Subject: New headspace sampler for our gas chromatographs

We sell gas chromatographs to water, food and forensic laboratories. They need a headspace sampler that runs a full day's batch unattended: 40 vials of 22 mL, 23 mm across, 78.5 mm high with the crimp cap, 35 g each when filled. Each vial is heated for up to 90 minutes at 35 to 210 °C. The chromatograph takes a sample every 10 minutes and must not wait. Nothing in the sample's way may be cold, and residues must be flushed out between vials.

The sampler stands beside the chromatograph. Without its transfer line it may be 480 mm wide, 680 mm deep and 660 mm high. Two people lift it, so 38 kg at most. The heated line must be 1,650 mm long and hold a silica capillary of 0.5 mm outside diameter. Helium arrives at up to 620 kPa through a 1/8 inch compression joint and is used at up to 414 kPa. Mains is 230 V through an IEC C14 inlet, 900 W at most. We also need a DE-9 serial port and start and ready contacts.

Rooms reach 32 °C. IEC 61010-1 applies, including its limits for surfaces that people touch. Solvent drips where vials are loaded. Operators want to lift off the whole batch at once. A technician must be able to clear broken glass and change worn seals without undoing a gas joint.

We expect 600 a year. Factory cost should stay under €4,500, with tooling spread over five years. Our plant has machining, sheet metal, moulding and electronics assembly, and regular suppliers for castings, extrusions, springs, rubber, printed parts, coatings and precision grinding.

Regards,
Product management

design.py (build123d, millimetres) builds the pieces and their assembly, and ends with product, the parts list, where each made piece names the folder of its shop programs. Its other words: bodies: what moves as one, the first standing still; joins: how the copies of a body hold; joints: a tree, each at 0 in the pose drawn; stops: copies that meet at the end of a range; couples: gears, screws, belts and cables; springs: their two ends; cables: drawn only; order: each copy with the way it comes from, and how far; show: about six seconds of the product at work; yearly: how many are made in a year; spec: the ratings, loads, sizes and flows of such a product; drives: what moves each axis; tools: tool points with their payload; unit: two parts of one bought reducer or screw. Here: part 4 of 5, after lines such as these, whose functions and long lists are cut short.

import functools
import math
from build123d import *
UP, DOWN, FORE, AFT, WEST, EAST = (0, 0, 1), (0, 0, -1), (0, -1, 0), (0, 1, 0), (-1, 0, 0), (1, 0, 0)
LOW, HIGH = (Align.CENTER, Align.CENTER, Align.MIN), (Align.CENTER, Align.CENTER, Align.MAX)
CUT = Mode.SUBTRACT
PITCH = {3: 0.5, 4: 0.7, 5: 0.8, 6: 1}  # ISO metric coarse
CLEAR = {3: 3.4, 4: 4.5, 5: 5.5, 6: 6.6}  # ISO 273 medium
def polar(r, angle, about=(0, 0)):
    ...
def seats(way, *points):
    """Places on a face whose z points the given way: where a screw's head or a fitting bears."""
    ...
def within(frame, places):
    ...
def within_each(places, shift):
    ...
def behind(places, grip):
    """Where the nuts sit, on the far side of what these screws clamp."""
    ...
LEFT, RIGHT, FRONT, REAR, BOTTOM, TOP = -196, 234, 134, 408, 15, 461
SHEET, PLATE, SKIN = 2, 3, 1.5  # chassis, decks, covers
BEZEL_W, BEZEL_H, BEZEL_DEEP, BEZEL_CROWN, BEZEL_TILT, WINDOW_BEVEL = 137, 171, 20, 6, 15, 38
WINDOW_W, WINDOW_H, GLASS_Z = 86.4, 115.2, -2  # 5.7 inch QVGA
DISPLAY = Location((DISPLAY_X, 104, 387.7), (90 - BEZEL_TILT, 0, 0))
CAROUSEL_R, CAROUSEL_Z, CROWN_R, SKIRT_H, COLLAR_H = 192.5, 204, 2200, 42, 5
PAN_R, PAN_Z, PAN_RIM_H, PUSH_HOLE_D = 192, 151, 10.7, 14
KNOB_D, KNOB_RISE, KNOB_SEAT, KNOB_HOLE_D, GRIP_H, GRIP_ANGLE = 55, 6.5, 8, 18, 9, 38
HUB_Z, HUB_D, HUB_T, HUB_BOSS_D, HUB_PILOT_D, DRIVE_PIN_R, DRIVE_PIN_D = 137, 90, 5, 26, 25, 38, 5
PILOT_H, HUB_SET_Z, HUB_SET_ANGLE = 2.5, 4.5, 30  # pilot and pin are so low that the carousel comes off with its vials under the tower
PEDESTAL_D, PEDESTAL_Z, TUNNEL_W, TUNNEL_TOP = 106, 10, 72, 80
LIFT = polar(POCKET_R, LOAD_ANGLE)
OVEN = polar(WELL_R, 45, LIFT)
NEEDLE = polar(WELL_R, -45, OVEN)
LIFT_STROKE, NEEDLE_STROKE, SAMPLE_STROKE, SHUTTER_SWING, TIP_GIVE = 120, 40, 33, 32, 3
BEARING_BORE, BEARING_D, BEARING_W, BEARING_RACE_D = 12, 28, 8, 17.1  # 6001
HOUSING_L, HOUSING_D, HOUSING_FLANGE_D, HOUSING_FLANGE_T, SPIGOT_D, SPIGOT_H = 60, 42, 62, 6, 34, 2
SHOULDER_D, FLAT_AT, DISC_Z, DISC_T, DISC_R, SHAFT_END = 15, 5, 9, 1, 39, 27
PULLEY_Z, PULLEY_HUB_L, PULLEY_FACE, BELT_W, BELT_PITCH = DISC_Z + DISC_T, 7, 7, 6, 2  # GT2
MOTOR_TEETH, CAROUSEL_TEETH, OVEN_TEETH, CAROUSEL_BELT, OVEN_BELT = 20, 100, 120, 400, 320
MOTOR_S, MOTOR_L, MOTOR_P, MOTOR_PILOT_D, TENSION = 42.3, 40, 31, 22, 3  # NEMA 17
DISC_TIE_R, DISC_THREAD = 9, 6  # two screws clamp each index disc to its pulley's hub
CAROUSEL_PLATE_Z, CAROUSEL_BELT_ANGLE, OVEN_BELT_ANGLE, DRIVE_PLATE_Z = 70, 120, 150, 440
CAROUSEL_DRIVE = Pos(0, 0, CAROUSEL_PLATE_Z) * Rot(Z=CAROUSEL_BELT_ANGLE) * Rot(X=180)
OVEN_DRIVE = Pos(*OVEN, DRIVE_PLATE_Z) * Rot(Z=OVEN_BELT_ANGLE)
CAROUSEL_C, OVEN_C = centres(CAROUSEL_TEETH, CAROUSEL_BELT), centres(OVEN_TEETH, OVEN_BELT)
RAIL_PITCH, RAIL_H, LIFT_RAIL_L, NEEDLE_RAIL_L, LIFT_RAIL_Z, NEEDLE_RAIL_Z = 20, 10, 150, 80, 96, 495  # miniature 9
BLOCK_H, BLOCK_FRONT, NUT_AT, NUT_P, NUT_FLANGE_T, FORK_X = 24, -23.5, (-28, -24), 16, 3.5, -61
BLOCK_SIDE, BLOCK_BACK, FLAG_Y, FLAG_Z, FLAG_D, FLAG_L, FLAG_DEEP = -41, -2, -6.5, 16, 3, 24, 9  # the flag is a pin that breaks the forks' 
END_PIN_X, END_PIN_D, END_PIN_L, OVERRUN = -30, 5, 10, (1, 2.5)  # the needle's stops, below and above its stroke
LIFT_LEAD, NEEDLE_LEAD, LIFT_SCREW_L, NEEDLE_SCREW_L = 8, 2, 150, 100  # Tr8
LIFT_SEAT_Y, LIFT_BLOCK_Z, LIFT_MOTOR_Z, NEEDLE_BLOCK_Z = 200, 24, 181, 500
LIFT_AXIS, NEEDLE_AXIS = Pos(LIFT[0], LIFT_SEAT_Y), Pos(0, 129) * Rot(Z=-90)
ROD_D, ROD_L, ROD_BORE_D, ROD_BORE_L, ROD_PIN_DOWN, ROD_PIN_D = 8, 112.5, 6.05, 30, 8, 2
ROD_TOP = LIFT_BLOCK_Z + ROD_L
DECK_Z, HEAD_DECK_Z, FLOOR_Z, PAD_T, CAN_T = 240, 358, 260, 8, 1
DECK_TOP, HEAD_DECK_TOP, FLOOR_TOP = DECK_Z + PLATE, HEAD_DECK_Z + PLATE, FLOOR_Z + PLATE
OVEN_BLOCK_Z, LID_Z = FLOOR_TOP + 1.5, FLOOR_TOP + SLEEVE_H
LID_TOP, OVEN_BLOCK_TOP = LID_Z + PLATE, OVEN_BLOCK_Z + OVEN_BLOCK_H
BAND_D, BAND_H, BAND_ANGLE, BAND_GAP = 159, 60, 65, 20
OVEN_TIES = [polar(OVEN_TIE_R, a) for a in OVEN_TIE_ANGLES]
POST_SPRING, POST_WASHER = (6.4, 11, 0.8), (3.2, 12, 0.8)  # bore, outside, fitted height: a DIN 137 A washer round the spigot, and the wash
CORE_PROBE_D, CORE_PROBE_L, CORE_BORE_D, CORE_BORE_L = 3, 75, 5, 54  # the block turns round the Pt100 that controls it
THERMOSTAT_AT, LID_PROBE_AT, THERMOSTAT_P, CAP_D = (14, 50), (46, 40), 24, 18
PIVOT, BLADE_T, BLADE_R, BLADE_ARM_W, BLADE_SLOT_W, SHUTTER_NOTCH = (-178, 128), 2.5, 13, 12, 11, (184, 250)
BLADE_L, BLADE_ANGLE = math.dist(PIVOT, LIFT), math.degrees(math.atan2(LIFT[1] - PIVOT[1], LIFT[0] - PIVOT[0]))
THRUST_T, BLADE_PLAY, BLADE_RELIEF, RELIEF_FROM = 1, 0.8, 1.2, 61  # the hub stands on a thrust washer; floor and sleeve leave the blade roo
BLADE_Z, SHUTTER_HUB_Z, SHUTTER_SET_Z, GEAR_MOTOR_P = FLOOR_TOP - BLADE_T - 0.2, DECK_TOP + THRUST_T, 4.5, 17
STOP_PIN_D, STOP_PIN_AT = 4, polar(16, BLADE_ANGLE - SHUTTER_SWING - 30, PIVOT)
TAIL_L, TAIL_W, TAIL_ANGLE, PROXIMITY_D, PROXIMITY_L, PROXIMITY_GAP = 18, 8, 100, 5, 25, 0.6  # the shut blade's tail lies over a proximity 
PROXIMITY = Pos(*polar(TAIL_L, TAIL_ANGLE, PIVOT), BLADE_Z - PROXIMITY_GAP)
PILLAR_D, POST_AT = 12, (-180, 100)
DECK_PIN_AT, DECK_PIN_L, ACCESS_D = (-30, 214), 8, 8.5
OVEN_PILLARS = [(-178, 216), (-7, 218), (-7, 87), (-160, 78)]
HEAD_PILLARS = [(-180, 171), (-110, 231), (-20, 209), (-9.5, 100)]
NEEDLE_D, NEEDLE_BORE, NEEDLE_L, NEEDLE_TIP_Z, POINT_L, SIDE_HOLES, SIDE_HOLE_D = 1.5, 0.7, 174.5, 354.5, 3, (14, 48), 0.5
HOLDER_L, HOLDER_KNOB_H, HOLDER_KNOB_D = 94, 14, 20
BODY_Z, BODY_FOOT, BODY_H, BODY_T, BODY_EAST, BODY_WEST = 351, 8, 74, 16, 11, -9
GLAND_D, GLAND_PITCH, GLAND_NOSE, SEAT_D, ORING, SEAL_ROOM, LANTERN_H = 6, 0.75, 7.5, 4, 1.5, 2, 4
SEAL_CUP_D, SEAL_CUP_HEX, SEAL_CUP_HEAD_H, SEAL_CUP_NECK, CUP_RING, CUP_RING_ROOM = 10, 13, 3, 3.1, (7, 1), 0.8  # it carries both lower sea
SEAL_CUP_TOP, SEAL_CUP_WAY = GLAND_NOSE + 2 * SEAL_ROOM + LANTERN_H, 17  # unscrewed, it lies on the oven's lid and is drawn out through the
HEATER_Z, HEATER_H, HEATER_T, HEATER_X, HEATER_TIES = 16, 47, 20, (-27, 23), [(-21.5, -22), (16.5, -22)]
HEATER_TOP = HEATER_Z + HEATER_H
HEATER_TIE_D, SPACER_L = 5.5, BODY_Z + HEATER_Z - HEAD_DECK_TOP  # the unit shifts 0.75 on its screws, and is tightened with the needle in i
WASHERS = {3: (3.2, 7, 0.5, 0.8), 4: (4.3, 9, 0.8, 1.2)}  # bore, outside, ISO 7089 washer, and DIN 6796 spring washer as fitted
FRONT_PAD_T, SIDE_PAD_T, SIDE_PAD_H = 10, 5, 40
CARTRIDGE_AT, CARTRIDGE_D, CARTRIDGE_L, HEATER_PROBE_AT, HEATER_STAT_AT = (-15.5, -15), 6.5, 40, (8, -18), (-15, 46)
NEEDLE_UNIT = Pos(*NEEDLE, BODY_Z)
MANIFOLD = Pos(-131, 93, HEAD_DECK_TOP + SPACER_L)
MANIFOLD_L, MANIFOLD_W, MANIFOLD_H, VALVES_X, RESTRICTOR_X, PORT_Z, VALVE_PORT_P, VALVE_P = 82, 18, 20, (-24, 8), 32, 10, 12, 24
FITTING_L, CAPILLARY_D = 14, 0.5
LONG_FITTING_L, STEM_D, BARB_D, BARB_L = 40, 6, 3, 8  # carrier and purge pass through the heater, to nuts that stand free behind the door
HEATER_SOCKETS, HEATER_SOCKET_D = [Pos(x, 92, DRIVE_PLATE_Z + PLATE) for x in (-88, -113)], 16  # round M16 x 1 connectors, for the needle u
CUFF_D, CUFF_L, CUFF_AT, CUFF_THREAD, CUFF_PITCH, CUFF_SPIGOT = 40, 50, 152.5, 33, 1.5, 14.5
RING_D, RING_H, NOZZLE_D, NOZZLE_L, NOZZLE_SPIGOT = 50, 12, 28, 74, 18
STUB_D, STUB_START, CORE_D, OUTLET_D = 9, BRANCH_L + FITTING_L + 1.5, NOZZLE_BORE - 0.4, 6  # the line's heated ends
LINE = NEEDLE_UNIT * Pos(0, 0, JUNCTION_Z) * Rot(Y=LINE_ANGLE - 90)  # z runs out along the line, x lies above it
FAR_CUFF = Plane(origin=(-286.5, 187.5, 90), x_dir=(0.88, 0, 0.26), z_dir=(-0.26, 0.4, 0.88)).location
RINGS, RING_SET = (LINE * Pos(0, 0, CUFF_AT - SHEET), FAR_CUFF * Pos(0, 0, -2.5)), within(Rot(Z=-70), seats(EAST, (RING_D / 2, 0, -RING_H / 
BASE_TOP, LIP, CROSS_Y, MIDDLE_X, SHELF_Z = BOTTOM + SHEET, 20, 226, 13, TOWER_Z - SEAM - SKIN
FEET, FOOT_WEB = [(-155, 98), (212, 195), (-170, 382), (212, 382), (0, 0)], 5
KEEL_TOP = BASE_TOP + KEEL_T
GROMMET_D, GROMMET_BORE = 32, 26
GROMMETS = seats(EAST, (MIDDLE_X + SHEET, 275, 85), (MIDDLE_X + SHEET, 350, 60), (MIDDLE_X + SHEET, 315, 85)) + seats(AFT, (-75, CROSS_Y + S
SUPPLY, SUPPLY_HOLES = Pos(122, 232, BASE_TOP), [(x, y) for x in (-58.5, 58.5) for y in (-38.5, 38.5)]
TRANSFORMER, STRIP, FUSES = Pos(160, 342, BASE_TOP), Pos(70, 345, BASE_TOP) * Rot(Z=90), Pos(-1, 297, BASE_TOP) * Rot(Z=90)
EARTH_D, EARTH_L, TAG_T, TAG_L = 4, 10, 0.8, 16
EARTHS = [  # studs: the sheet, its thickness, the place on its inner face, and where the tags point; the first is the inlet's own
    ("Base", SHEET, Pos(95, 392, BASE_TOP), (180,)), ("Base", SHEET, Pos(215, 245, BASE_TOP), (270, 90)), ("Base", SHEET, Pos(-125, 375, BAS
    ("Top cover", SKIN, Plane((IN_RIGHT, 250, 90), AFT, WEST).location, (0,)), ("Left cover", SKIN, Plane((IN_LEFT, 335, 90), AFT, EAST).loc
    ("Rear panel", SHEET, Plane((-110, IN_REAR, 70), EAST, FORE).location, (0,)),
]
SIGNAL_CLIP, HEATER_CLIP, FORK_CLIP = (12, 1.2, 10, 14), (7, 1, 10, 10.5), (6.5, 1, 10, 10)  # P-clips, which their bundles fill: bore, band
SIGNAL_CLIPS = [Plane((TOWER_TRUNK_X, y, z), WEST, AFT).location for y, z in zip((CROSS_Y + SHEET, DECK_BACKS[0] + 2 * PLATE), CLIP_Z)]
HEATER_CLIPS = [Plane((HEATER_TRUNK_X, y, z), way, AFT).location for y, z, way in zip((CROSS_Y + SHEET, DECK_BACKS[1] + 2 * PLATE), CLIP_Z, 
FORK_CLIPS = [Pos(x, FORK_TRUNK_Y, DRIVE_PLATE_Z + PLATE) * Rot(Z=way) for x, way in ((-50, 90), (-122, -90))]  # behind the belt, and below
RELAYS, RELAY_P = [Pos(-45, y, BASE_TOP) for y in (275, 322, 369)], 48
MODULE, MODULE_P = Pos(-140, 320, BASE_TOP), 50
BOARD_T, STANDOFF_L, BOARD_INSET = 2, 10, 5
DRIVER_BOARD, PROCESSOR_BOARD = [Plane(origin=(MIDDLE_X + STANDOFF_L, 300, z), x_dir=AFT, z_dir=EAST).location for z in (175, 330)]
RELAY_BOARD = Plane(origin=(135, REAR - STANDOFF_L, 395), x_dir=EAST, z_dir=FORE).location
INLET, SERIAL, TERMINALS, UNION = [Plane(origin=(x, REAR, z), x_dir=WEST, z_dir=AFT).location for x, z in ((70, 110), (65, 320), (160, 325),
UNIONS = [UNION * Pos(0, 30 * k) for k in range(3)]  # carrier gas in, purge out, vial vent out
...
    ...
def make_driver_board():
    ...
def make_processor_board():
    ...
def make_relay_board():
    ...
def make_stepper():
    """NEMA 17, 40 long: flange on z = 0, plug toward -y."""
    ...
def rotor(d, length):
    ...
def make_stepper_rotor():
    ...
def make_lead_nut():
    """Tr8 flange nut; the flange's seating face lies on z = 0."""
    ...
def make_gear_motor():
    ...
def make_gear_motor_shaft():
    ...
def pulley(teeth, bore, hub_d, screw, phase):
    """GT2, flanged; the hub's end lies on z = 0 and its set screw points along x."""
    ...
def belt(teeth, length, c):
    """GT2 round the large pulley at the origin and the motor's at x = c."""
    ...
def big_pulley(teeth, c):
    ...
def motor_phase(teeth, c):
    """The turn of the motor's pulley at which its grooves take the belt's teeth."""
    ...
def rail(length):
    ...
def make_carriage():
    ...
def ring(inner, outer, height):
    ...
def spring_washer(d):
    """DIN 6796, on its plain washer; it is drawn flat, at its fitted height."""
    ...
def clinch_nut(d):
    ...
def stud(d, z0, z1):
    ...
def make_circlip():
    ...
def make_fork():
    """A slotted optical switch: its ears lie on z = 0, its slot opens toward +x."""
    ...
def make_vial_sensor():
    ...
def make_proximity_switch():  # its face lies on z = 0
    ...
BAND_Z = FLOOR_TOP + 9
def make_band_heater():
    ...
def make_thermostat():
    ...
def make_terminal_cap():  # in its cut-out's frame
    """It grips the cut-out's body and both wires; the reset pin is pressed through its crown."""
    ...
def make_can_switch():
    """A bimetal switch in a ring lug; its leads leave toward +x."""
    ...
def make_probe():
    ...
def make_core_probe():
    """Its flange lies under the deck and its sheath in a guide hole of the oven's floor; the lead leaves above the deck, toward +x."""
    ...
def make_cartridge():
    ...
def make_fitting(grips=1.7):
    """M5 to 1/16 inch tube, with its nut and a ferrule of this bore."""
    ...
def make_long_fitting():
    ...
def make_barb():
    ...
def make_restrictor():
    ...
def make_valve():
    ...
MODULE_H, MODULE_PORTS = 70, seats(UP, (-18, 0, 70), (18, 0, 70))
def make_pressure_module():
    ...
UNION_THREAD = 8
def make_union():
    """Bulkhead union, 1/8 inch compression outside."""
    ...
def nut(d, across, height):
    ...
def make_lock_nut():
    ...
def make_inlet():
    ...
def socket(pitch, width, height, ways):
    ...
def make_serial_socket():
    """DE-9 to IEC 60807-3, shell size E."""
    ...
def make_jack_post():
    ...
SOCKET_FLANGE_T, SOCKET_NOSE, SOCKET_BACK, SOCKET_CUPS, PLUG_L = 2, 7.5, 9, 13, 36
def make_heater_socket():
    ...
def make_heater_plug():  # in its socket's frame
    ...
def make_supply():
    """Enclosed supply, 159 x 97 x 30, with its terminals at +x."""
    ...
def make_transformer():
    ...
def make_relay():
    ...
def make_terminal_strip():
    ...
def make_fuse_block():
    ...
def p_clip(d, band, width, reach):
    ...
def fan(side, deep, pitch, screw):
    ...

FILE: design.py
def make_screen():
    with BuildPart() as screen:
        block(-52, 52, -70, 70, GLASS_Z - 11, GLASS_Z)
        with Locations(*within_each(LCD_SEATS, Pos(0, 0, -SHEET))):
            Cylinder(3.5, BEZEL_DEEP + GLASS_Z - 11, align=HIGH)
        block(-9, 9, -8, 0, GLASS_Z - 16, GLASS_Z - 11)
        holes(LCD_SEATS, 3, 8)
    return screen.part


def make_foot():
    with BuildPart() as foot:
        turned((CLEAR[4], 0), (20, 0), (17, -BOTTOM), (9.5, -BOTTOM), (9.5, -FOOT_WEB), (CLEAR[4], -FOOT_WEB))
    return foot.part


def grommet(d, bore, panel, lip):
    with BuildPart() as bush:
        turned((bore, 2), (d + 2 * lip, 2), (d + 2 * lip, 0), (d, 0), (d, -panel), (d + 2 * lip, -panel), (d + 2 * lip, -panel - 2), (bore, -panel - 2))
    return bush.part


def make_lead_bush():
    d, barb = LEAD_BUSH_D, 0.5
    with BuildPart() as bush:
        turned((LEAD_BUSH_BORE, 2), (d + 4, 2), (d + 4, 0), (d, 0), (d, -PLATE), (d + 2 * barb, -PLATE), (d - 2 * barb, -PLATE - 2), (LEAD_BUSH_BORE, -PLATE - 2))
    return bush.part


HEX_STANDOFF_L = CAROUSEL_PLATE_Z - PLATE - KEEL_TOP


def make_hex_standoff():
    with BuildPart() as standoff:
        hexagon(7, 0, HEX_STANDOFF_L)
        holes(seats(UP, (0, 0, HEX_STANDOFF_L)) + seats(DOWN, (0, 0, 0)), 4, 10, 0)
    return standoff.part


def make_earth_tag():
    with BuildPart() as tag:
        disc(8, 0, TAG_T)
        block(0, TAG_L, -2, 2, 0, TAG_T)
        block(7, TAG_L, -2, 2, 0, 4)
        disc(4.3, 0, TAG_T, mode=CUT)
    return tag.part


def make_oring(bore=ORING, cord=ORING):
    with BuildPart() as oring:
        Torus((bore + cord) / 2, cord / 2)
    return oring.part


def dowel(d, length):
    with BuildPart() as pin:
        disc(d, 0, length)
        chamfer(pin.edges().filter_by(GeomType.CIRCLE), d / 10)
    return pin.part


HEADS = {"ISO7380": {3: (5.7, 1.65, 2), 4: (7.6, 2.2, 2.5), 5: (9.5, 2.75, 3), 6: (10.5, 3.3, 4)}, "ISO4762": {3: (5.5, 3, 2.5), 4: (7, 4, 3)}, "ISO4026": {3: (0, 0, 1.5), 4: (0, 0, 2)}, "TAPPING": {3.5: (6.6, 2.9, 3)}}


@functools.cache
def screw(name):
    kind, size = name.split()
    d, length = map(float, size.lstrip("M").split("x"))
    head, high, key = HEADS[kind][d]
    tip, tip_l = (0.7, 2.8) if kind == "TAPPING" else (0.77 * d, 0.12 * d)
    crown = [(head, 0), (head, high - 0.3), (head - 0.6, high)] if kind == "ISO4762" else [(head, 0), (head, 0.15 * high), (0.9 * head, 0.42 * high), (0.7 * head, 0.75 * high), (0.45 * head, high)] if head else []
    with BuildPart() as bolt:
        turned((0, -length), (tip, -length), (d, tip_l - length), (d, 0), *crown, (0, high))
        with BuildSketch(Plane.XY.offset(high)):
            RegularPolygon(key / 2, 6, major_radius=False)
        extrude(amount=-(0.6 * high or 1.5), mode=CUT)
    return bolt.part


# ---- Where the copies stand
ON_OVEN, DRIVES = Pos(*OVEN), (CAROUSEL_DRIVE, OVEN_DRIVE)
CAROUSEL_ROTOR = CAROUSEL_MOTOR * Rot(Z=motor_phase(CAROUSEL_TEETH, CAROUSEL_C))
OVEN_ROTOR = OVEN_MOTOR * Rot(Z=motor_phase(OVEN_TEETH, OVEN_C))
ROTORS, BLOCKS = (CAROUSEL_ROTOR, OVEN_ROTOR), (LIFT_BLOCK, NEEDLE_BLOCK)
BEARINGS = [drive * Pos(0, 0, z) for drive in DRIVES for z in (SPIGOT_H - BEARING_W, -HOUSING_L)]
FORKS = [CAROUSEL_FORK, OVEN_FORK, *within(LIFT_AXIS, LIFT_FORKS), *NEEDLE_FORKS]
THERMOSTATS = [ON_OVEN * Pos(0, 0, LID_Z) * LID_STAT, NEEDLE_UNIT * HEATER_STAT]
PROBES = [ON_OVEN * Pos(*LID_PROBE_AT, LID_TOP), NEEDLE_UNIT * Pos(*HEATER_PROBE_AT, HEATER_TOP)]
CARTRIDGE, BAND = NEEDLE_UNIT * Pos(*CARTRIDGE_AT, HEATER_TOP), ON_OVEN * Pos(0, 0, BAND_Z) * Rot(Z=BAND_ANGLE)
FITTINGS, HOLDER = within(MANIFOLD, MANIFOLD_PORTS) + within(MODULE, MODULE_PORTS), Pos(*NEEDLE, NEEDLE_BLOCK_Z)
PURGE_FITTING, CARRIER_FITTING, CAPILLARY_FITTING, VENT_BARB = within(NEEDLE_UNIT, BODY_PORTS + VENT_PORT)
PROXIMITY_NUTS = seats(UP, (PROXIMITY.position.X, PROXIMITY.position.Y, DECK_TOP)) + seats(DOWN, (PROXIMITY.position.X, PROXIMITY.position.Y, DECK_Z))
SIDE_PADS = [NEEDLE_UNIT * Plane((x, -(BODY_T + HEATER_T) / 2, HEATER_Z + SIDE_PAD_H / 2), AFT, way).location for x, way in zip(HEATER_X, (WEST, EAST))]
SIDE_PADS += [NEEDLE_UNIT * Plane(((BODY_WEST + BODY_EAST) / 2, BODY_T / 2, BODY_H - 1 - SIDE_PAD_H / 2), EAST, AFT).location]
SPACERS = [NEEDLE_UNIT * Pos(*p, HEATER_Z - SPACER_L) for p in HEATER_TIES] + behind(within(MANIFOLD, MANIFOLD_SEATS), PLATE)
SPRUNG = {3: within(NEEDLE_UNIT, BODY_SEATS), 4: within(NEEDLE_UNIT, HEATER_SEATS)}  # spring washers take up the heater block's growth
VALVES = [MANIFOLD * Pos(x, 0, MANIFOLD_H) for x in VALVES_X]
ORING_Z = (GLAND_NOSE + SEAL_ROOM / 2, GLAND_NOSE + LANTERN_H + 1.5 * SEAL_ROOM, BODY_H - GLAND_NOSE - SEAL_ROOM / 2)
SHUTTER = Pos(*PIVOT) * Rot(Z=BLADE_ANGLE)
TIP_Z, SPRING_Z, STOP_PIN_L = ROD_TOP + TIP_GIVE, ROD_TOP - ROD_BORE_L, 24
PULLEY_SET_Z, DRIVE_PIN_L, KNOB = PULLEY_Z + PULLEY_HUB_L / 2, 8, Pos(0, 0, CAROUSEL_Z + KNOB_RISE) * Rot(Z=GRIP_ANGLE)
TAGS = [place * Pos(0, 0, k * TAG_T) * Rot(Z=angle) for _, _, place, angles in EARTHS for k, angle in enumerate(angles)]
EARTH_NUTS = [place * Pos(0, 0, len(angles) * TAG_T) for _, _, place, angles in EARTHS]
CLINCH_NUTS = {d: [(sheet, place) for sheet, places in sheets.items() for place in places] for d, sheets in CLINCHED.items()}

# Set screws, and all screws on what moves or runs hot, go in with threadlocker.
SCREWS = {
    "Foot screw": ("ISO7380 M4x12", FOOT_SEATS + STANDOFF_FEET),
    "Keel screw": ("ISO7380 M4x8", KEEL_SEATS),
    "Housing screw": ("ISO4762 M4x8", [d * p for d in DRIVES for p in HOUSING_SEATS]),
    "Pedestal screw": ("ISO7380 M3x8", within(CAROUSEL_DRIVE, NOSE_SEATS)),
    "Motor screw": ("ISO7380 M3x6", [m * p for m in (CAROUSEL_MOTOR, OVEN_MOTOR, LIFT_MOTOR, NEEDLE_MOTOR) for p in MOTOR_SEATS] + GEAR_MOTOR_SEATS),
    "Standoff screw": ("ISO7380 M4x8", STANDOFF_TOPS),
    "Sensor screw": ("ISO7380 M3x6", [f * p for f in FORKS + [VIAL_SENSOR] for p in FORK_SEATS]),
    "Rail screw": ("ISO4762 M3x6", within(LIFT_AXIS, rail_seats(LIFT_RAIL_L, LIFT_RAIL_Z)) + within(NEEDLE_AXIS, rail_seats(NEEDLE_RAIL_L, NEEDLE_RAIL_Z))),
    "Carriage screw": ("ISO4762 M3x16", [b * p for b in BLOCKS for p in CARRIAGE_SEATS]),
    "Nut screw": ("ISO4762 M3x8", [b * p for b in BLOCKS for p in NUT_SEATS]),
    "Arm screw": ("ISO7380 M4x8", [b * p for b in BLOCKS for p in ARM_SEATS]),
    "Rod screw": ("ISO7380 M4x10", seats(DOWN, (*LIFT, LIFT_BLOCK_Z - PLATE))),
    "Lift frame screw": ("ISO7380 M4x8", within(LIFT_AXIS, LIFT_FOOT_SEATS)),
    "Wall screw": ("ISO7380 M4x6", FRONT_FOOT_SEATS + MIDDLE_FOOT_SEATS + CROSS_FOOT_SEATS),
    "Tie screw": ("ISO7380 M4x6", FRONT_TIE_SEATS + CROSS_TIE_SEATS),
    "Deck screw": ("ISO7380 M4x6", DECK_SEATS),
    "Rear screw": ("ISO7380 M4x6", REAR_FOOT_SEATS + REAR_TIE_SEATS),
    "Cover screw": ("ISO7380 M4x6", TOP_SEATS + RIGHT_SEATS + LEFT_SEATS),
    "Door screw": ("ISO7380 M3x8", DOOR_SEATS + FASCIA_SIDE_SEAT),
    "Tower screw": ("ISO7380 M3x12", COVER_SEATS),
    "Tower side screw": ("ISO7380 M3x8", COVER_SIDE_SEATS),
    "Panel screw": ("TAPPING 3.5x13", FASCIA_SEATS + GAS_PANEL_SEATS + DISPLAY_PANEL_SEATS + within(DISPLAY, BEZEL_SEATS)),
    "Display screw": ("ISO7380 M3x6", within(DISPLAY, LCD_SEATS)),
    "Podium screw": ("ISO7380 M3x8", within(DISPLAY, PODIUM_SEATS)),
    "Carousel screw": ("TAPPING 3.5x13", TIE_SEATS),
    "Pillar screw": ("ISO7380 M5x12", POST_SEATS + OVEN_PILLAR_FEET + OVEN_PILLAR_TOPS + HEAD_PILLAR_FEET + HEAD_PILLAR_TOPS),
    "Sleeve screw": ("ISO7380 M3x30", within_each(SLEEVE_SEATS, Pos(0, 0, POST_SPRING[2] + POST_WASHER[2]))),
    "Can screw": ("ISO7380 M3x5", within(CAN, HATCH_SEATS) + [CAN_SWITCH * Pos(0, 0, CAN_SWITCH_T)]),
    "Probe screw": ("ISO7380 M3x4", within(CORE_PROBE, CORE_SEATS)),
    "Lid screw": ("ISO4762 M3x10", LID_SEATS),
    "Block screw": ("ISO4762 M4x12", within(OVEN_DRIVE, SHAFT_SEATS)),
    "Body screw": ("ISO4762 M3x30", within_each(SPRUNG[3], Pos(0, 0, sum(WASHERS[3][2:])))),
    "Heater screw": ("ISO4762 M4x60", within_each(SPRUNG[4], Pos(0, 0, sum(WASHERS[4][2:])))),
    "Manifold screw": ("ISO7380 M4x14", within(MANIFOLD, MANIFOLD_SEATS)),
    "Module screw": ("ISO7380 M4x8", MODULE_SEATS),
    "Disc screw": ("ISO7380 M3x6", [d * Pos(0, 0, DISC_Z) * p for d in DRIVES for p in DISC_SEATS]),
    "Valve screw": ("ISO4762 M3x10", within(MANIFOLD, VALVE_SEATS)),
    "Bracket screw": ("ISO7380 M3x6", within(LINE, BRACKET_SEATS)),
    "Thermostat screw": ("ISO7380 M3x4", [t * p for t in THERMOSTATS for p in pair(THERMOSTAT_P, 0.9)]),
    "Supply screw": ("ISO7380 M3x5", SUPPLY_SEATS),
    "Transformer screw": ("ISO7380 M6x12", within(TRANSFORMER, seats(DOWN, (0, 0, -SHEET)))),
    "Relay screw": ("ISO7380 M4x8", RELAY_SEATS),
    "Strip screw": ("ISO7380 M3x10", STRIP_SEATS),
    "Clip screw": ("ISO7380 M4x8", CLIP_SEATS),
    "Socket screw": ("ISO7380 M3x8", SOCKET_SEATS),
    "Rear fan screw": ("ISO7380 M4x35", REAR_FAN_SEATS),
    "Tower fan screw": ("ISO7380 M4x30", TOWER_FAN_SEATS),
    "Board screw": ("ISO7380 M3x6", BOARD_SEATS),
    "Pinion set screw": ("ISO4026 M3x5", [r * p for r in ROTORS for p in seats(EAST, (7, 0, PULLEY_SET_Z))]),
    "Pulley set screw": ("ISO4026 M4x6", [d * p for d in DRIVES for p in seats(EAST, (FLAT_AT + 6, 0, PULLEY_SET_Z))]),
    "Hub set screw": ("ISO4026 M4x8", within(Rot(Z=HUB_SET_ANGLE), seats(EAST, (FLAT_AT + 8, 0, HUB_Z + HUB_SET_Z)))),
    "Ring set screw": ("ISO4026 M4x8", [r * p * Pos(0, 0, (CUFF_THREAD - RING_D) / 2 + 8) for r in RINGS for p in RING_SET]),

    "Small set screw": ("ISO4026 M3x4", within(SHUTTER, seats(WEST, (-5.5, 0, SHUTTER_HUB_Z + SHUTTER_SET_Z))) + within_each(within(NEEDLE_UNIT, CARTRIDGE_SET), Pos(0, 0, 4))
                        + [HOLDER * HOLDER_SET_SEAT[0] * Pos(0, 0, 4 + (COLLAR_D - HOLDER_D) / 2), LINE * SLEEVE_SET_SEAT[0] * Pos(0, 0, 4 + (STUB_D - SLEEVE_OD) / 2)]),
}


def fitted(name):
    size, places = SCREWS[name]
    return [p * screw(size) for p in places]


if __name__ == "__main__":
    cuff, ring_nut, housing, stepper, fork = make_cuff(), make_ring_nut(), make_spindle_housing(), make_stepper(), make_fork()
    carriage, carriage_block, lead_nut, fitting, foot = make_carriage(), make_carriage_block(), make_lead_nut(), make_fitting(), make_foot()
    oven_pillar, head_pillar, oven_post, lock_nut = make_oven_pillar(), make_head_pillar(), make_oven_post(), make_lock_nut()
    floor_pad, standoff = make_floor_pad(), ring(3, STANDOFF_D, STANDOFF_L)
    assembly = Compound(children=[
        Pos() * make_base(),  # Base-1
        Pos() * make_keel(),  # Keel-1
        Pos() * make_front_wall(),  # Front wall-1
        Pos() * make_middle_wall(),  # Middle wall-1
        Pos() * make_cross_wall(),  # Cross wall-1
        Pos() * make_rear_panel(),  # Rear panel-1
        Pos(*POST_AT, BASE_TOP) * make_post(),  # Post-1
        Pos() * make_oven_deck(),  # Oven deck-1
        Pos() * make_head_deck(),  # Head deck-1
        Pos() * make_drive_plate(),  # Drive plate-1
        *[Pos(*p, DECK_TOP) * oven_pillar for p in OVEN_PILLARS],  # Oven pillar
        *[Pos(*p, HEAD_DECK_TOP) * head_pillar for p in HEAD_PILLARS],  # Head pillar
        *[Pos(*p, BOTTOM) * foot for p in FEET],  # Foot
        TOWER * make_tower_door(),  # Tower door-1
        TOWER * make_tower_cover(),  # Tower cover-1
        Pos() * make_fascia(),  # Fascia-1
        Pos() * make_gas_panel(),  # Gas panel-1
        Pos() * make_display_panel(),  # Display panel-1
        Pos() * make_top_cover(),  # Top cover-1
        Pos() * make_left_cover(),  # Left cover-1
        Pos(0, 0, PEDESTAL_Z) * make_pedestal(),  # Pedestal-1
        DISPLAY * make_bezel(),  # Bezel-1
        DISPLAY * make_display_plate(),  # Display plate-1
        DISPLAY * make_screen(),  # Touch screen-1
        Pos(0, 0, CAROUSEL_Z) * make_carousel_top(),  # Carousel top-1
        Pos(0, 0, PAN_Z) * make_carousel_pan(),  # Carousel pan-1
        KNOB * make_knob(),  # Carousel knob-1
        KNOB * Pos(0, 0, STUD_Z) * make_knob_stud(),  # Knob stud-1
        Pos(0, 0, HUB_Z) * make_carousel_hub(),  # Carousel hub-1
        Pos(*polar(DRIVE_PIN_R, 180), PAN_Z + PILOT_H - DRIVE_PIN_L) * dowel(DRIVE_PIN_D, DRIVE_PIN_L),  # Drive pin-1
        CAROUSEL_DRIVE * make_carousel_plate(),  # Carousel plate-1
        CAROUSEL_DRIVE * make_carousel_spindle(),  # Carousel spindle-1
        CAROUSEL_DRIVE * Pos(0, 0, DISC_Z) * make_carousel_disc(),  # Carousel disc-1
        CAROUSEL_DRIVE * Pos(0, 0, PULLEY_Z) * big_pulley(CAROUSEL_TEETH, CAROUSEL_C),  # Carousel pulley-1
        CAROUSEL_DRIVE * belt(CAROUSEL_TEETH, CAROUSEL_BELT, CAROUSEL_C),  # Carousel belt-1
        *[Pos(p.position.X, p.position.Y, KEEL_TOP) * make_hex_standoff() for p in STANDOFF_TOPS],  # Plate standoff
        *[drive * housing for drive in DRIVES],  # Spindle housing
        *[p * ring(BEARING_RACE_D, BEARING_D, BEARING_W) for p in BEARINGS],  # Bearing outer ring
        *[p * ring(BEARING_BORE, BEARING_RACE_D, BEARING_W) for p in BEARINGS],  # Bearing inner ring
        *[drive * Pos(0, 0, SPIGOT_H) * make_circlip() for drive in DRIVES],  # Circlip
        *[motor * stepper for motor in (CAROUSEL_MOTOR, OVEN_MOTOR)],  # Stepper
        *[p * make_stepper_rotor() for p in ROTORS],  # Stepper rotor
        *[p * Pos(0, 0, PULLEY_Z) * pulley(MOTOR_TEETH, 5, 16, 3, 0) for p in ROTORS],  # Motor pulley
        *[p * fork for p in FORKS],  # Optical fork
        VIAL_SENSOR * make_vial_sensor(),  # Vial sensor-1
        LIFT_AXIS * make_lift_frame(),  # Lift frame-1
        LIFT_AXIS * Pos(0, 0, LIFT_RAIL_Z) * rail(LIFT_RAIL_L),  # Lift rail-1
        LIFT_BLOCK * Pos(0, 0, BLOCK_H / 2) * carriage,  # Lift carriage-1
        LIFT_MOTOR * stepper,  # Lift motor-1
        LIFT_MOTOR * rotor(8, LIFT_SCREW_L),  # Lift lead screw-1
        LIFT_BLOCK * Pos(*NUT_AT, BLOCK_H) * lead_nut,  # Lift nut-1
        *[p * carriage_block for p in BLOCKS],  # Carriage block
        *[p * FLAG_SEAT[0] * Pos(0, 0, -FLAG_DEEP) * dowel(FLAG_D, FLAG_L) for p in BLOCKS],  # Flag pin
        LIFT_BLOCK * make_lift_arm(),  # Lift arm-1
        Pos(*LIFT, LIFT_BLOCK_Z) * make_lift_rod(),  # Lift rod-1
        Pos(*LIFT, SPRING_Z) * make_tip_spring(),  # Tip spring-1
        Pos(*LIFT, TIP_Z) * make_lift_tip(),  # Lift tip-1
        Pos(LIFT[0] - ROD_D / 2, LIFT[1], ROD_TOP - ROD_PIN_DOWN) * Rot(Y=90) * dowel(ROD_PIN_D, ROD_D),  # Tip pin-1
        OVEN_DRIVE * make_oven_shaft(),  # Oven shaft-1
        OVEN_DRIVE * Pos(0, 0, DISC_Z) * make_oven_disc(),  # Oven disc-1
        OVEN_DRIVE * Pos(0, 0, PULLEY_Z) * big_pulley(OVEN_TEETH, OVEN_C),  # Oven pulley-1
        OVEN_DRIVE * belt(OVEN_TEETH, OVEN_BELT, OVEN_C),  # Oven belt-1
        Pos(*OVEN, OVEN_BLOCK_Z) * make_oven_block(),  # Oven block-1
        Pos(*OVEN, FLOOR_Z) * make_oven_floor(),  # Oven floor-1
        Pos(*OVEN, FLOOR_TOP) * make_heater_sleeve(),  # Heater sleeve-1
        Pos(*OVEN, LID_Z) * make_oven_lid(),  # Oven lid-1
        *[ON_OVEN * Pos(*p, DECK_TOP) * oven_post for p in OVEN_TIES],  # Oven post
        *[p * ring(*POST_SPRING) for p in SLEEVE_SEATS],  # Post spring washer
        *[p * Pos(0, 0, POST_SPRING[2]) * ring(*POST_WASHER) for p in SLEEVE_SEATS],  # Post washer
        *[Pos(*OVEN, DECK_TOP + k * PAD_T) * floor_pad for k in range(2)],  # Floor pad
        Pos(*OVEN, LID_TOP) * make_lid_pad(),  # Lid pad-1
        Pos(*OVEN, WRAP_Z) * make_wrap(),  # Oven wrap-1
        Pos(*OVEN, WRAP_Z) * make_side_wrap(),  # Side wrap-1
        Pos(*OVEN, WRAP_Z) * make_hatch_wrap(),  # Hatch wrap-1
        CAN * make_oven_can(),  # Oven can-1
        CAN * Pos(0, 0, HATCH_PLAY) * make_can_hatch(),  # Can hatch-1
        CAN_SWITCH * make_can_switch(),  # Can switch-1
        BAND * make_band_heater(),  # Band heater-1
        *[p * make_thermostat() for p in THERMOSTATS],  # Cut-out
        *[p * make_terminal_cap() for p in THERMOSTATS],  # Terminal cap
        *[p * make_probe() for p in PROBES],  # Temperature probe
        CORE_PROBE * make_core_probe(),  # Block probe-1
        LEAD_BUSH * make_lead_bush(),  # Lead grommet-1
        GEAR_MOTOR * make_gear_motor(),  # Shutter motor-1
        SHUTTER * Pos(0, 0, DECK_Z) * make_gear_motor_shaft(),  # Shutter motor shaft-1
        SHUTTER * Pos(0, 0, SHUTTER_HUB_Z) * make_shutter_hub(),  # Shutter hub-1
        SHUTTER * Pos(0, 0, BLADE_Z) * make_shutter(),  # Shutter-1
        PROXIMITY * make_proximity_switch(),  # Shutter sensor-1
        *[p * nut(PROXIMITY_D, 7, 2.5) for p in PROXIMITY_NUTS],  # Sensor nut
        Pos(*PIVOT, DECK_TOP) * ring(GEAR_SHAFT_D + 0.2, SHUTTER_HUB_D, THRUST_T),  # Thrust washer-1
        Pos(*STOP_PIN_AT, DECK_Z) * dowel(STOP_PIN_D, STOP_PIN_L),  # Stop pin-1
        Pos(*DECK_PIN_AT, DECK_TOP - DECK_PIN_L) * dowel(STOP_PIN_D, DECK_PIN_L),  # Deck pin-1
        NEEDLE_AXIS * Pos(0, 0, NEEDLE_RAIL_Z) * rail(NEEDLE_RAIL_L),  # Needle rail-1
        NEEDLE_BLOCK * Pos(0, 0, BLOCK_H / 2) * carriage,  # Needle carriage-1
        NEEDLE_MOTOR * stepper,  # Needle motor-1
        NEEDLE_MOTOR * rotor(8, NEEDLE_SCREW_L),  # Needle lead screw-1
        NEEDLE_BLOCK * Pos(*NUT_AT, BLOCK_H) * lead_nut,  # Needle nut-1
        NEEDLE_BLOCK * make_needle_arm(),  # Needle arm-1
        Pos(*NEEDLE, NEEDLE_BLOCK_Z - PLATE) * Rot(X=180) * clinch_nut(6),  # Holder nut-1
        *[p * dowel(END_PIN_D, END_PIN_L) for p in END_PINS],  # End pin
        Pos(*NEEDLE, NEEDLE_TIP_Z) * make_needle(),  # Needle-1
        Pos(*NEEDLE, NEEDLE_TIP_Z) * make_needle_point(),  # Needle point-1
        Pos(*NEEDLE, NEEDLE_TIP_Z) * make_needle_plug(),  # Needle plug-1
        Pos(*NEEDLE, NEEDLE_TIP_Z) * make_needle_collar(),  # Needle collar-1
        HOLDER * make_needle_holder(),  # Needle holder-1
        Pos(*NEEDLE, NEEDLE_BLOCK_Z + HOLDER_L - HOLDER_KNOB_H) * make_needle_knob(),  # Needle knob-1
        NEEDLE_UNIT * make_needle_body(),  # Needle body-1
        NEEDLE_UNIT * make_heater_block(),  # Heater block-1
        NEEDLE_UNIT * HEATER_FRONT * make_front_pad(),  # Front pad-1
        *[p * make_side_pad() for p in SIDE_PADS],  # Side pad
        *[p * ring(CLEAR[4], 10, SPACER_L) for p in SPACERS],  # Heater spacer
        *[p * ring(*WASHERS[3][:3]) for p in SPRUNG[3]],  # Washer M3
        *[p * ring(*WASHERS[4][:3]) for p in SPRUNG[4]],  # Washer M4
        *[p * spring_washer(3) for p in SPRUNG[3]],  # Spring washer M3
        *[p * spring_washer(4) for p in SPRUNG[4]],  # Spring washer M4
        *[p * make_heater_socket() for p in HEATER_SOCKETS],  # Heater socket
        *[p * nut(HEATER_SOCKET_D, 19, 3) for p in behind(HEATER_SOCKETS, PLATE)],  # Heater socket nut
        *[p * make_heater_plug() for p in HEATER_SOCKETS],  # Heater plug
        NEEDLE_UNIT * Pos(0, 0, BODY_H) * Rot(X=180) * make_seal_holder(),  # Seal holder-1
        NEEDLE_UNIT * make_seal_cup(),  # Seal cup-1
        NEEDLE_UNIT * Pos(0, 0, SEAL_CUP_TOP - CUP_RING_ROOM / 2) * make_oring(*CUP_RING),  # Cup seal-1
        NEEDLE_UNIT * Pos(0, 0, GLAND_NOSE + SEAL_ROOM) * make_lantern_ring(),  # Lantern ring-1
        *[NEEDLE_UNIT * Pos(0, 0, z) * make_oring() for z in ORING_Z],  # Needle seal
        CARTRIDGE * make_cartridge(),  # Cartridge heater-1
        MANIFOLD * make_manifold(),  # Manifold-1
        *[p * make_valve() for p in VALVES],  # Solenoid valve
        MANIFOLD * RESTRICTOR_SEAT * make_restrictor(),  # Purge restrictor-1
        *[p * fitting for p in FITTINGS],  # Tube fitting
        *[p * make_long_fitting() for p in (PURGE_FITTING, CARRIER_FITTING)],  # Long fitting
        VENT_BARB * make_barb(),  # Vent barb-1
        CAPILLARY_FITTING * make_fitting(CAPILLARY_D),  # Capillary fitting-1
        MODULE * make_pressure_module(),  # Pressure module-1
        UNION * make_union(),  # Gas inlet-1
        *[p * make_union() for p in UNIONS[1:]],  # Gas outlet
        *[p * Pos(0, 0, -SHEET - 4) * nut(UNION_THREAD, 13, 4) for p in UNIONS],  # Gas inlet nut
        LINE * make_line_sleeve(),  # Line sleeve-1
        LINE * make_cuff_bracket(),  # Cuff bracket-1
        *[p * cuff for p in (LINE * Pos(0, 0, CUFF_AT), FAR_CUFF)],  # Cuff
        *[p * ring_nut for p in RINGS],  # Ring nut
        FAR_CUFF * make_nozzle(),  # Nozzle-1
        Pos() * make_hose(),  # Transfer line-1
        SUPPLY * make_supply(),  # Power supply-1
        TRANSFORMER * make_transformer(),  # Transformer-1
        *[p * make_relay() for p in RELAYS],  # Heater relay
        STRIP * make_terminal_strip(),  # Terminal strip-1
        FUSES * make_fuse_block(),  # Fuse block-1
        *[p * Pos(0, 0, -t) * stud(EARTH_D, 0, EARTH_L) for _, t, p, _ in EARTHS],  # Earth stud
        *[p * make_earth_tag() for p in TAGS],  # Earth tag
        *[p * lock_nut for p in EARTH_NUTS],  # Earth nut
        *[p * p_clip(*SIGNAL_CLIP) for p in SIGNAL_CLIPS],  # Signal cable clip
        *[p * p_clip(*HEATER_CLIP) for p in HEATER_CLIPS],  # Heater cable clip
        *[p * p_clip(*FORK_CLIP) for p in FORK_CLIPS],  # Fork cable clip
        INLET * make_inlet(),  # Mains inlet-1
        SERIAL * make_serial_socket(),  # Serial socket-1
        *[p * make_jack_post() for p in JACK_SEATS],  # Jack post
        TERMINALS * socket(TERMINALS_P, 84.5, 12.5, (5, 5, 16, 1)),  # Signal socket-1
        REAR_FAN * fan(*FAN_SIZE),  # Rear fan-1
        TOWER_FAN * fan(*FAN_SIZE),  # Tower fan-1
        *[p * grommet(GROMMET_D, GROMMET_BORE, SHEET, 2.5) for p in GROMMETS],  # Grommet
        DRIVER_BOARD * make_driver_board(),  # Driver board-1
        PROCESSOR_BOARD * make_processor_board(),  # Processor board-1
        RELAY_BOARD * make_relay_board(),  # Relay board-1
        *[p * standoff for p in BOARD_STANDOFFS],  # Board standoff
        *[p * clinch_nut(4) for _, p in CLINCH_NUTS[4]],  # Clinch nut M4
        *[p * clinch_nut(3) for _, p in CLINCH_NUTS[3]],  # Clinch nut M3
        *[p * nut(3, 5.5, 2.4) for p in behind(SOCKET_SEATS, 3 + SHEET) + within_each(behind(JACK_SEATS, SERIAL_T + SHEET), Rot(Z=30))],  # Socket nut
        *[p * lock_nut for p in REAR_FAN_NUTS],  # Fan nut
        *fitted("Foot screw"),  # Foot screw
        *fitted("Keel screw"),  # Keel screw
        *fitted("Housing screw"),  # Housing screw
        *fitted("Pedestal screw"),  # Pedestal screw
        *fitted("Motor screw"),  # Motor screw
        *fitted("Standoff screw"),  # Standoff screw
        *fitted("Sensor screw"),  # Sensor screw
        *fitted("Rail screw"),  # Rail screw
        *fitted("Carriage screw"),  # Carriage screw
        *fitted("Nut screw"),  # Nut screw
        *fitted("Arm screw"),  # Arm screw
        *fitted("Rod screw"),  # Rod screw
        *fitted("Lift frame screw"),  # Lift frame screw
        *fitted("Wall screw"),  # Wall screw
        *fitted("Tie screw"),  # Tie screw
        *fitted("Deck screw"),  # Deck screw
        *fitted("Rear screw"),  # Rear screw
        *fitted("Cover screw"),  # Cover screw
        *fitted("Door screw"),  # Door screw
        *fitted("Tower screw"),  # Tower screw
        *fitted("Tower side screw"),  # Tower side screw
        *fitted("Panel screw"),  # Panel screw
        *fitted("Display screw"),  # Display screw
        *fitted("Podium screw"),  # Podium screw
        *fitted("Carousel screw"),  # Carousel screw
        *fitted("Pillar screw"),  # Pillar screw
        *fitted("Sleeve screw"),  # Sleeve screw
        *fitted("Can screw"),  # Can screw
        *fitted("Probe screw"),  # Probe screw
        *fitted("Lid screw"),  # Lid screw
        *fitted("Block screw"),  # Block screw
        *fitted("Body screw"),  # Body screw
        *fitted("Heater screw"),  # Heater screw
        *fitted("Manifold screw"),  # Manifold screw
        *fitted("Module screw"),  # Module screw
        *fitted("Disc screw"),  # Disc screw
        *fitted("Valve screw"),  # Valve screw
        *fitted("Bracket screw"),  # Bracket screw
        *fitted("Thermostat screw"),  # Thermostat screw
        *fitted("Supply screw"),  # Supply screw
        *fitted("Transformer screw"),  # Transformer screw
        *fitted("Relay screw"),  # Relay screw
        *fitted("Strip screw"),  # Strip screw
        *fitted("Clip screw"),  # Clip screw
        *fitted("Socket screw"),  # Socket screw
        *fitted("Rear fan screw"),  # Rear fan screw
        *fitted("Tower fan screw"),  # Tower fan screw
        *fitted("Board screw"),  # Board screw
        *fitted("Pinion set screw"),  # Pinion set screw
        *fitted("Pulley set screw"),  # Pulley set screw
        *fitted("Hub set screw"),  # Hub set screw
        *fitted("Ring set screw"),  # Ring set screw
        *fitted("Small set screw"),  # Small set screw
    ])


# ---- The product
def made(name, material, finish, **more):
    return {name: {"folder": name.lower().replace(" ", "_"), "material": material, "finish": finish, **more}}


def unit(name, material, finish, grams, **more):
    return {"bought": name, "material": material, "finish": finish, "grams": grams, **more}


def threads(places, d, start, length, male=False, pitch=None):
    return [{"male": male, "d": d, "pitch": pitch or PITCH[d], "from": list((p * Pos(0, 0, -start)).position), "to": list((p * Pos(0, 0, -start - length)).position)} for p in places]


def copies(name, *numbers):
    return [f"{name}-{k}" for k in numbers]


def every(name, count):
    return copies(name, *range(1, count + 1))


def axis_of(place):
    return [round(c, 6) for c in Plane(place).z_dir]


def put(names, way=UP, travel=60, **more):
    return {"put": [names] if isinstance(names, str) else names, "from": list(way), "travel": travel, **more}


def along(names, *moves):
    return {"put": [names] if isinstance(names, str) else names, "path": [list(m) for m in moves]}


def group(name, first, *steps):
    return {"group": name, "steps": [{"put": [first]}, *steps]}

def driven(name, first=1, last=None, **more):
    """The steps that drive these screws, each along its own axis."""
    size, places = SCREWS[name]
    ways = {}
    for k, place in list(enumerate(places, 1))[first - 1:last]:
        ways.setdefault(tuple(axis_of(place)), []).append(f"{name}-{k}")
    travel = float(size.split("x")[1]) + (8 if "4026" in size else 2)
    return [put(names, way, travel, **more) for way, names in ways.items()]


# What is pressed into the sheets: the copy, its sheet, and the way that it comes from
PRESSED = [(f"Clinch nut M{d}-{k}", sheet, axis_of(place)) for d, nuts in CLINCH_NUTS.items() for k, (sheet, place) in enumerate(nuts, 1)]
PRESSED += [(f"Earth stud-{k}", sheet, axis_of(place * Rot(X=180))) for k, (sheet, _, place, _) in enumerate(EARTHS, 1)]


def clinched(sheet):
    ways = {}
    for name, on, way in PRESSED:
        if on == sheet:
            ways.setdefault((tuple(way), EARTH_L if "stud" in name else 3), []).append(name)
    return [put(names, *how) for how, names in ways.items()]


def earthed(k):
    """The k-th stud's tags, then its nut."""
    before, (_, _, place, angles) = sum(len(e[3]) for e in EARTHS[:k - 1]), EARTHS[k - 1]
    return [put(name, axis_of(place), EARTH_L) for name in copies("Earth tag", *range(before + 1, before + 1 + len(angles))) + [f"Earth nut-{k}"]]


def bearing(k):
    return copies("Bearing outer ring", k) + copies("Bearing inner ring", k)


GALVANISED, PAINTED, ALUMINIUM, STAINLESS = ("galvanised steel DX51D", "zinc steel"), ("steel DC01", "#d4d6d8 paint"), ("aluminium 6061-T6", "aluminium"), ("stainless steel 303", "stainless steel")
STAINLESS_SHEET, INERT, BAR = ("stainless steel 304", "stainless steel"), ("stainless steel 316", "stainless steel"), ("free-cutting steel 11SMnPb30", "zinc steel")
CREAM, PHENOLIC, PTFE = ("PC-ABS V0", "#d8d2bc plastic"), ("phenolic laminate", "black plastic"), ("PTFE", "white plastic")
BLACK_SHEET = ("aluminium 5052-H32", "black anodised aluminium")
GLASS_FELT = ("felt", "#ecebe4 felt")  # needled E-glass fibre, good to 550 C, never wool or polyester
STEPPER = "hybrid stepper motor NEMA 17 x 40, 1.7 A, 0.42 N m"
LIFT_UNIT, NEEDLE_DRIVE = [f"{STEPPER}, with lead screw Tr8 x {lead}, {length} long, and flange nut" for lead, length in ((LIFT_LEAD, LIFT_SCREW_L), (NEEDLE_LEAD, NEEDLE_SCREW_L))]
LIFT_GUIDE, NEEDLE_GUIDE = [f"profile rail and carriage miniature 9, standard, {length} long, 1.86 kN" for length in (LIFT_RAIL_L, NEEDLE_RAIL_L)]
SHUTTER_DRIVE = "gear motor 25 mm, 24 V, 10 rpm, 0.2 N m, with Hall encoder"
MOTOR_THREADS, CARRIAGE_THREADS = threads(square(MOTOR_P, MOTOR_P, 0), 3, 0, 4.5), threads(within(Pos(0, 0, -BLOCK_H / 2), CARRIAGE_SEATS), 3, -RAIL_H - BLOCK_FRONT, 3)
ORIGIN, NUT_THREAD = [Pos()], threads([Pos()], 8, -NUT_FLANGE_T, 15, pitch=2)
PULLEY_THREAD = threads(seats(EAST, (12, 0, PULLEY_HUB_L / 2)), 4, 0, 6) + threads(DISC_SEATS, 3, 0, DISC_THREAD)
PORT_THREAD, UNION_THREADS = threads(ORIGIN, PORT_D, 0, PORT_L - 0.5, True), threads(ORIGIN, UNION_THREAD, 0, 14, True, 1)

PIECES = {
    **made("Base", *GALVANISED), **made("Front wall", *GALVANISED), **made("Cross wall", *GALVANISED), **made("Middle wall", *PAINTED), **made("Rear panel", *PAINTED),
    **made("Top cover", *PAINTED), **made("Left cover", *PAINTED), **made("Oven deck", *GALVANISED), **made("Head deck", *GALVANISED), **made("Drive plate", *GALVANISED),
    **made("Keel", "mild steel S235", "zinc steel"), **made("Post", *BAR), **made("Oven pillar", *BAR), **made("Head pillar", *BAR),
    **made("Tower door", *CREAM), **made("Tower cover", "PC V0", CREAM[1]), **made("Pedestal", "PBT-GF30 V0", CREAM[1]), **made("Fascia", "PBT-GF30 V0", "#cfc8b0 plastic"),
    **made("Gas panel", "PC-ABS V0", "#dcd6d2 plastic"), **made("Display panel", "PC-ABS V0", "#dcd6d2 plastic"), **made("Bezel", "PC-ABS V0", "#b4bcb0 plastic"), **made("Display plate", *GALVANISED),
    **made("Carousel top", "PBT-GF30", "#e2e4e2 plastic"), **made("Carousel pan", "PBT-GF30", "#e2e4e2 plastic"), **made("Carousel knob", "PBT-GF30", "#dcd8b4 plastic"),
    **made("Carousel hub", *ALUMINIUM), **made("Carousel plate", *GALVANISED), **made("Carousel disc", *STAINLESS_SHEET), **made("Spindle housing", *ALUMINIUM),
    **made("Carousel spindle", *STAINLESS, threads=threads(seats(DOWN, (0, 0, SPINDLE_NOSE)), STUD_D, 0, STUD_THREAD)),
    **made("Lift frame", *GALVANISED), **made("Carriage block", *ALUMINIUM), **made("Lift arm", *GALVANISED), **made("Lift rod", *STAINLESS), **made("Lift tip", *PTFE), **made("Tip spring", *STAINLESS_SHEET),
    **made("Oven shaft", *STAINLESS), **made("Oven disc", *STAINLESS_SHEET), **made("Oven block", *ALUMINIUM), **made("Oven floor", *STAINLESS_SHEET), **made("Heater sleeve", *ALUMINIUM),
    **made("Oven lid", "aluminium 5052-H32", "aluminium"), **made("Oven post", *STAINLESS_SHEET), **made("Floor pad", *GLASS_FELT), **made("Lid pad", *GLASS_FELT), **made("Oven wrap", *GLASS_FELT),
    **made("Front pad", *GLASS_FELT), **made("Side pad", *GLASS_FELT), **made("Oven can", *BLACK_SHEET), **made("Shutter", *STAINLESS_SHEET), **made("Shutter hub", *STAINLESS_SHEET),
    **made("Side wrap", *GLASS_FELT), **made("Hatch wrap", *GLASS_FELT), **made("Can hatch", *BLACK_SHEET),
    **made("Needle arm", *GALVANISED), **made("Needle", *INERT), **made("Needle point", *INERT), **made("Needle plug", *INERT), **made("Needle collar", *INERT), **made("Needle knob", *PHENOLIC),
    **made("Needle holder", *STAINLESS_SHEET, threads=threads(ORIGIN, 6, 1.5, HOLDER_THREAD - 1.5, True)),
    **made("Needle body", *INERT, threads=threads(BODY_ENDS[:1], SEAL_CUP_D, SEAL_CUP_NECK, CUP_THREAD_L - SEAL_CUP_NECK, pitch=GLAND_PITCH) + threads(BODY_ENDS[1:], GLAND_D, 0, GLAND_L, pitch=GLAND_PITCH)),
    **made("Seal cup", *INERT, threads=threads(BODY_ENDS[:1], SEAL_CUP_D, SEAL_CUP_NECK, CUP_THREAD_END - BODY_FOOT - SEAL_CUP_NECK, True, GLAND_PITCH)),
    **made("Seal holder", *INERT, threads=threads(seats(DOWN, (0, 0, 0)), GLAND_D, 1.5, 3.5, True, GLAND_PITCH)), **made("Lantern ring", *INERT),
    **made("Heater block", *ALUMINIUM), **made("Line sleeve", *ALUMINIUM), **made("Manifold", *ALUMINIUM), **made("Cuff bracket", *GALVANISED), **made("Nozzle", *PHENOLIC),
    **made("Cuff", *PHENOLIC, threads=threads(ORIGIN, CUFF_THREAD, 2.5, CUFF_SPIGOT - 2.5, True, CUFF_PITCH)), **made("Ring nut", "aluminium 6061-T6", "black paint", threads=threads(ORIGIN, CUFF_THREAD, 0, RING_H, pitch=CUFF_PITCH)),
    **made("Driver board", "FR4", "green plastic"), **made("Processor board", "FR4", "green plastic"), **made("Relay board", "FR4", "green plastic"),
    **{name: {"bought": size} for name, (size, _) in SCREWS.items()},
    "Bearing outer ring": {"bought": "BEARING 6001"}, "Bearing inner ring": {"bought": "BEARING 6001"}, "Board standoff": {"bought": "STANDOFF M3x10"},
    "Clinch nut M4": {"bought": "CLINCH M4"}, "Clinch nut M3": {"bought": "CLINCH M3"}, "Socket nut": {"bought": "ISO4032 M3"}, "Fan nut": {"bought": "ISO10511 M4"},
    "Earth stud": {"bought": f"STUD M{EARTH_D}x{EARTH_L}"}, "Earth nut": {"bought": "ISO10511 M4"}, "Knob stud": {"bought": f"ISO4017 M{STUD_D}x{STUD_L}"},
    "Flag pin": {"bought": f"ISO2338 {FLAG_D}x{FLAG_L}"}, "End pin": {"bought": f"ISO2338 {END_PIN_D}x{END_PIN_L}"},
    "Drive pin": {"bought": f"ISO2338 {DRIVE_PIN_D}x{DRIVE_PIN_L}"}, "Tip pin": {"bought": "ISO2338 2x8"}, "Stop pin": {"bought": f"ISO2338 {STOP_PIN_D}x{STOP_PIN_L}"}, "Gas inlet nut": {"bought": "ISO4035 M8x1"},
    "Deck pin": {"bought": f"ISO2338 {STOP_PIN_D}x{DECK_PIN_L}"}, "Washer M3": {"bought": "ISO7089 M3"}, "Washer M4": {"bought": "ISO7089 M4"},
    "Spring washer M3": unit("conical spring washer DIN 6796 M3, 0.85 high when free", "stainless spring steel 301", "stainless steel", 0.15),
    "Spring washer M4": unit("conical spring washer DIN 6796 M4, 1.3 high when free", "stainless spring steel 301", "stainless steel", 0.4),
    "Post spring washer": unit("curved spring washer DIN 137 A M6, 1.1 high when free", "stainless spring steel 301", "stainless steel", 0.25),
    "Post washer": unit("washer 3.2 x 12 x 0.8", "stainless steel 304", "stainless steel", 0.7),
    "Terminal cap": unit("push-on insulating cap for a 15 mm thermostat, silicone, 250 C", "silicone", "#b8583c rubber", 2, flexible=True),
    "Thrust washer": unit("thrust washer 4.2 x 10 x 1, bronze", "phosphor bronze", "brass", 0.6),
    "Lead grommet": unit("push-in silicone grommet for a 12 mm hole, 3 mm panel, 200 C", "silicone", "#b8583c rubber", 0.7, flexible=True),
    "Holder nut": {"bought": "CLINCH M6"}, "Needle seal": {"bought": "ORING 1.5x1.5", "material": "rubber FKM"}, "Cup seal": {"bought": f"ORING {CUP_RING[0]}x{CUP_RING[1]}", "material": "rubber FKM"},
    "Circlip": unit("shaft circlip DIN 471 12 x 1, groove 11.5 x 1.1", "spring steel", "blackened steel", 0.5, flexible=True),
    "Foot": unit("screw-on rubber foot 20 x 15, with steel washer", "rubber", "black rubber", 4),
    "Grommet": unit("rubber grommet for a 32 mm hole, 2 mm panel", "rubber", "black rubber", 4, flexible=True),
    **{f"{name} cable clip": unit(f"nylon P-clip {size[0]} mm, {size[2]} wide, M4, heat-stabilised, black", "PA6", "black plastic", grams)
       for name, size, grams in (("Signal", SIGNAL_CLIP, 1), ("Fork", FORK_CLIP, 0.6))},
    "Heater cable clip": unit(f"P-clip {HEATER_CLIP[0]} mm, {HEATER_CLIP[2]} wide, M4, stainless with silicone liner, 200 C", "stainless steel 304", "stainless steel", 3),
    "Heater spacer": unit(f"steatite spacer 10 x 4.5, {SPACER_L} long", "ceramic", "white plastic", 1),
    "Plate standoff": unit(f"hexagon standoff M4 x {HEX_STANDOFF_L}, female-female, 7 across flats, brass", "brass", "brass", 14, threads=threads(seats(UP, (0, 0, HEX_STANDOFF_L)) + seats(DOWN, (0, 0, 0)), 4, 0, 10)),
    "Stepper": unit(STEPPER, "laminated steel", "black paint", 210, threads=MOTOR_THREADS), "Stepper rotor": unit(STEPPER, "stainless steel 303", "ground steel", 70),
    "Lift motor": unit(LIFT_UNIT, "laminated steel", "black paint", 210, threads=MOTOR_THREADS), "Needle motor": unit(NEEDLE_DRIVE, "laminated steel", "black paint", 210, threads=MOTOR_THREADS),
    "Lift lead screw": unit(LIFT_UNIT, "stainless steel 304", "stainless steel", 115, threads=threads(seats(DOWN, (0, 0, 0)), 8, 3, LIFT_SCREW_L - 3, True, 2)),
    "Needle lead screw": unit(NEEDLE_DRIVE, "stainless steel 304", "stainless steel", 98, threads=threads(seats(DOWN, (0, 0, 0)), 8, 3, NEEDLE_SCREW_L - 3, True, 2)),
    "Lift nut": unit(LIFT_UNIT, "brass", "brass", 14, threads=NUT_THREAD), "Needle nut": unit(NEEDLE_DRIVE, "brass", "brass", 14, threads=NUT_THREAD),
    "Lift rail": unit(LIFT_GUIDE, "bearing steel", "ground steel", 57), "Lift carriage": unit(LIFT_GUIDE, "bearing steel", "ground steel", 16, threads=CARRIAGE_THREADS),
    "Needle rail": unit(NEEDLE_GUIDE, "bearing steel", "ground steel", 30), "Needle carriage": unit(NEEDLE_GUIDE, "bearing steel", "ground steel", 16, threads=CARRIAGE_THREADS),
    "Shutter motor": unit(SHUTTER_DRIVE, "steel", "zinc steel", 95, threads=threads(pair(GEAR_MOTOR_P, 0), 3, 0, 4)), "Shutter motor shaft": unit(SHUTTER_DRIVE, "steel", "ground steel", 2),
    "Motor pulley": unit("timing pulley GT2, 20 teeth, 6 mm belt, bore 5", "aluminium 6061", "aluminium", 6, threads=threads(seats(EAST, (8, 0, PULLEY_HUB_L / 2)), 3, 0, 5.5)),
    "Carousel pulley": unit(f"timing pulley GT2, {CAROUSEL_TEETH} teeth, 6 mm belt, bore 12, 2 x M3 in the hub's face", "aluminium 6061", "aluminium", 80, threads=PULLEY_THREAD),
    "Oven pulley": unit(f"timing pulley GT2, {OVEN_TEETH} teeth, 6 mm belt, bore 12, 2 x M3 in the hub's face", "aluminium 6061", "aluminium", 115, threads=PULLEY_THREAD),
    "Carousel belt": unit(f"timing belt round-tooth 2 mm, 6 wide, endless, {CAROUSEL_BELT} long", "rubber", "black rubber", 2.9, flexible=True),
    "Oven belt": unit(f"timing belt round-tooth 2 mm, 6 wide, endless, {OVEN_BELT} long", "rubber", "black rubber", 2.3, flexible=True),
    "Optical fork": unit("slotted optical switch 5 V, 5 mm slot, with plug", "PC", "black plastic", 3),
    "Vial sensor": unit("reflective optical sensor 5 V, with plug", "PC", "black plastic", 3),
    "Shutter sensor": unit("inductive proximity sensor M5 x 0.5, 1.5 mm range, 24 V, NPN, 120 C", "stainless steel 303", "stainless steel", 3, threads=threads(ORIGIN, PROXIMITY_D, 0, PROXIMITY_L, True, 0.5)),
    "Sensor nut": unit("thin nut M5 x 0.5", "stainless steel 303", "stainless steel", 0.4, threads=threads(ORIGIN, PROXIMITY_D, -2.5, 2.5, pitch=0.5)),
    "Can switch": unit("bimetal thermal switch in a ring lug, opens at 105 C, 24 V 1 A", "steel", "tin", 2),
    "Band heater": unit("mica band heater 154 x 60, 230 V 400 W, with clamp and glass-insulated nickel leads", "stainless steel 304", "stainless steel", 320),
    "Cartridge heater": unit("cartridge heater 6.5 x 40, 48 V 80 W", "stainless steel 304", "stainless steel", 8),
    "Cut-out": unit("ceramic bimetal thermostat 250 C, 10 A, manual reset cut-out", "ceramic", "white plastic", 8),
    "Temperature probe": unit("Pt100 temperature sensor, screw-in M4", "stainless steel 304", "stainless steel", 4, threads=threads(ORIGIN, 4, 0, 4, True)),
    "Block probe": unit(f"Pt100 temperature sensor {CORE_PROBE_D} x {CORE_PROBE_L}, push-in with flange, glass-fibre lead at the side", "stainless steel 304", "stainless steel", 10),
    "Heater socket": unit("round metal panel socket M16 x 1, front-mounted, keyed, 6 pins, 125 V, 5 A", "zinc", "chrome", 8, threads=threads(ORIGIN, HEATER_SOCKET_D, 0, SOCKET_BACK, True, 1) + threads(ORIGIN, HEATER_SOCKET_D, -SOCKET_NOSE, SOCKET_NOSE - SOCKET_FLANGE_T, True, 1)),
    "Heater socket nut": unit("panel nut M16 x 1", "brass", "chrome", 2, threads=threads(ORIGIN, HEATER_SOCKET_D, -3, 3, pitch=1)),
    "Heater plug": unit("round metal cable plug M16 x 1 with screwed ring and cable clamp, keyed, 6 contacts, 125 V, 5 A", "zinc", "chrome", 14, threads=threads(ORIGIN, HEATER_SOCKET_D, -SOCKET_NOSE, 5, pitch=1)),
    "Solenoid valve": unit("miniature solenoid valve 2/2, 24 V 2 W, manifold mount with FKM seals", "stainless steel 316", "stainless steel", 45),
    "Purge restrictor": unit("needle valve M5, with 1/16 inch compression outlet", "stainless steel 316", "stainless steel", 12, threads=PORT_THREAD),
    "Tube fitting": unit("compression fitting M5 to 1/16 inch tube, with sealing ring", "stainless steel 316", "stainless steel", 5, threads=PORT_THREAD),
    "Long fitting": unit(f"extended compression fitting M5 to 1/16 inch tube, {LONG_FITTING_L} long, with sealing ring", "stainless steel 316", "stainless steel", 11, threads=PORT_THREAD),
    "Vent barb": unit("hose barb M3 for 2 mm bore, with sealing ring", "stainless steel 316", "stainless steel", 0.5, threads=threads(ORIGIN, BARB_D, 0, BARB_THREAD - 0.8, True)),
    "Capillary fitting": unit("compression fitting M5, with sealing ring and graphite-polyimide ferrule for a 0.5 mm capillary", "stainless steel 316", "stainless steel", 5, threads=PORT_THREAD),
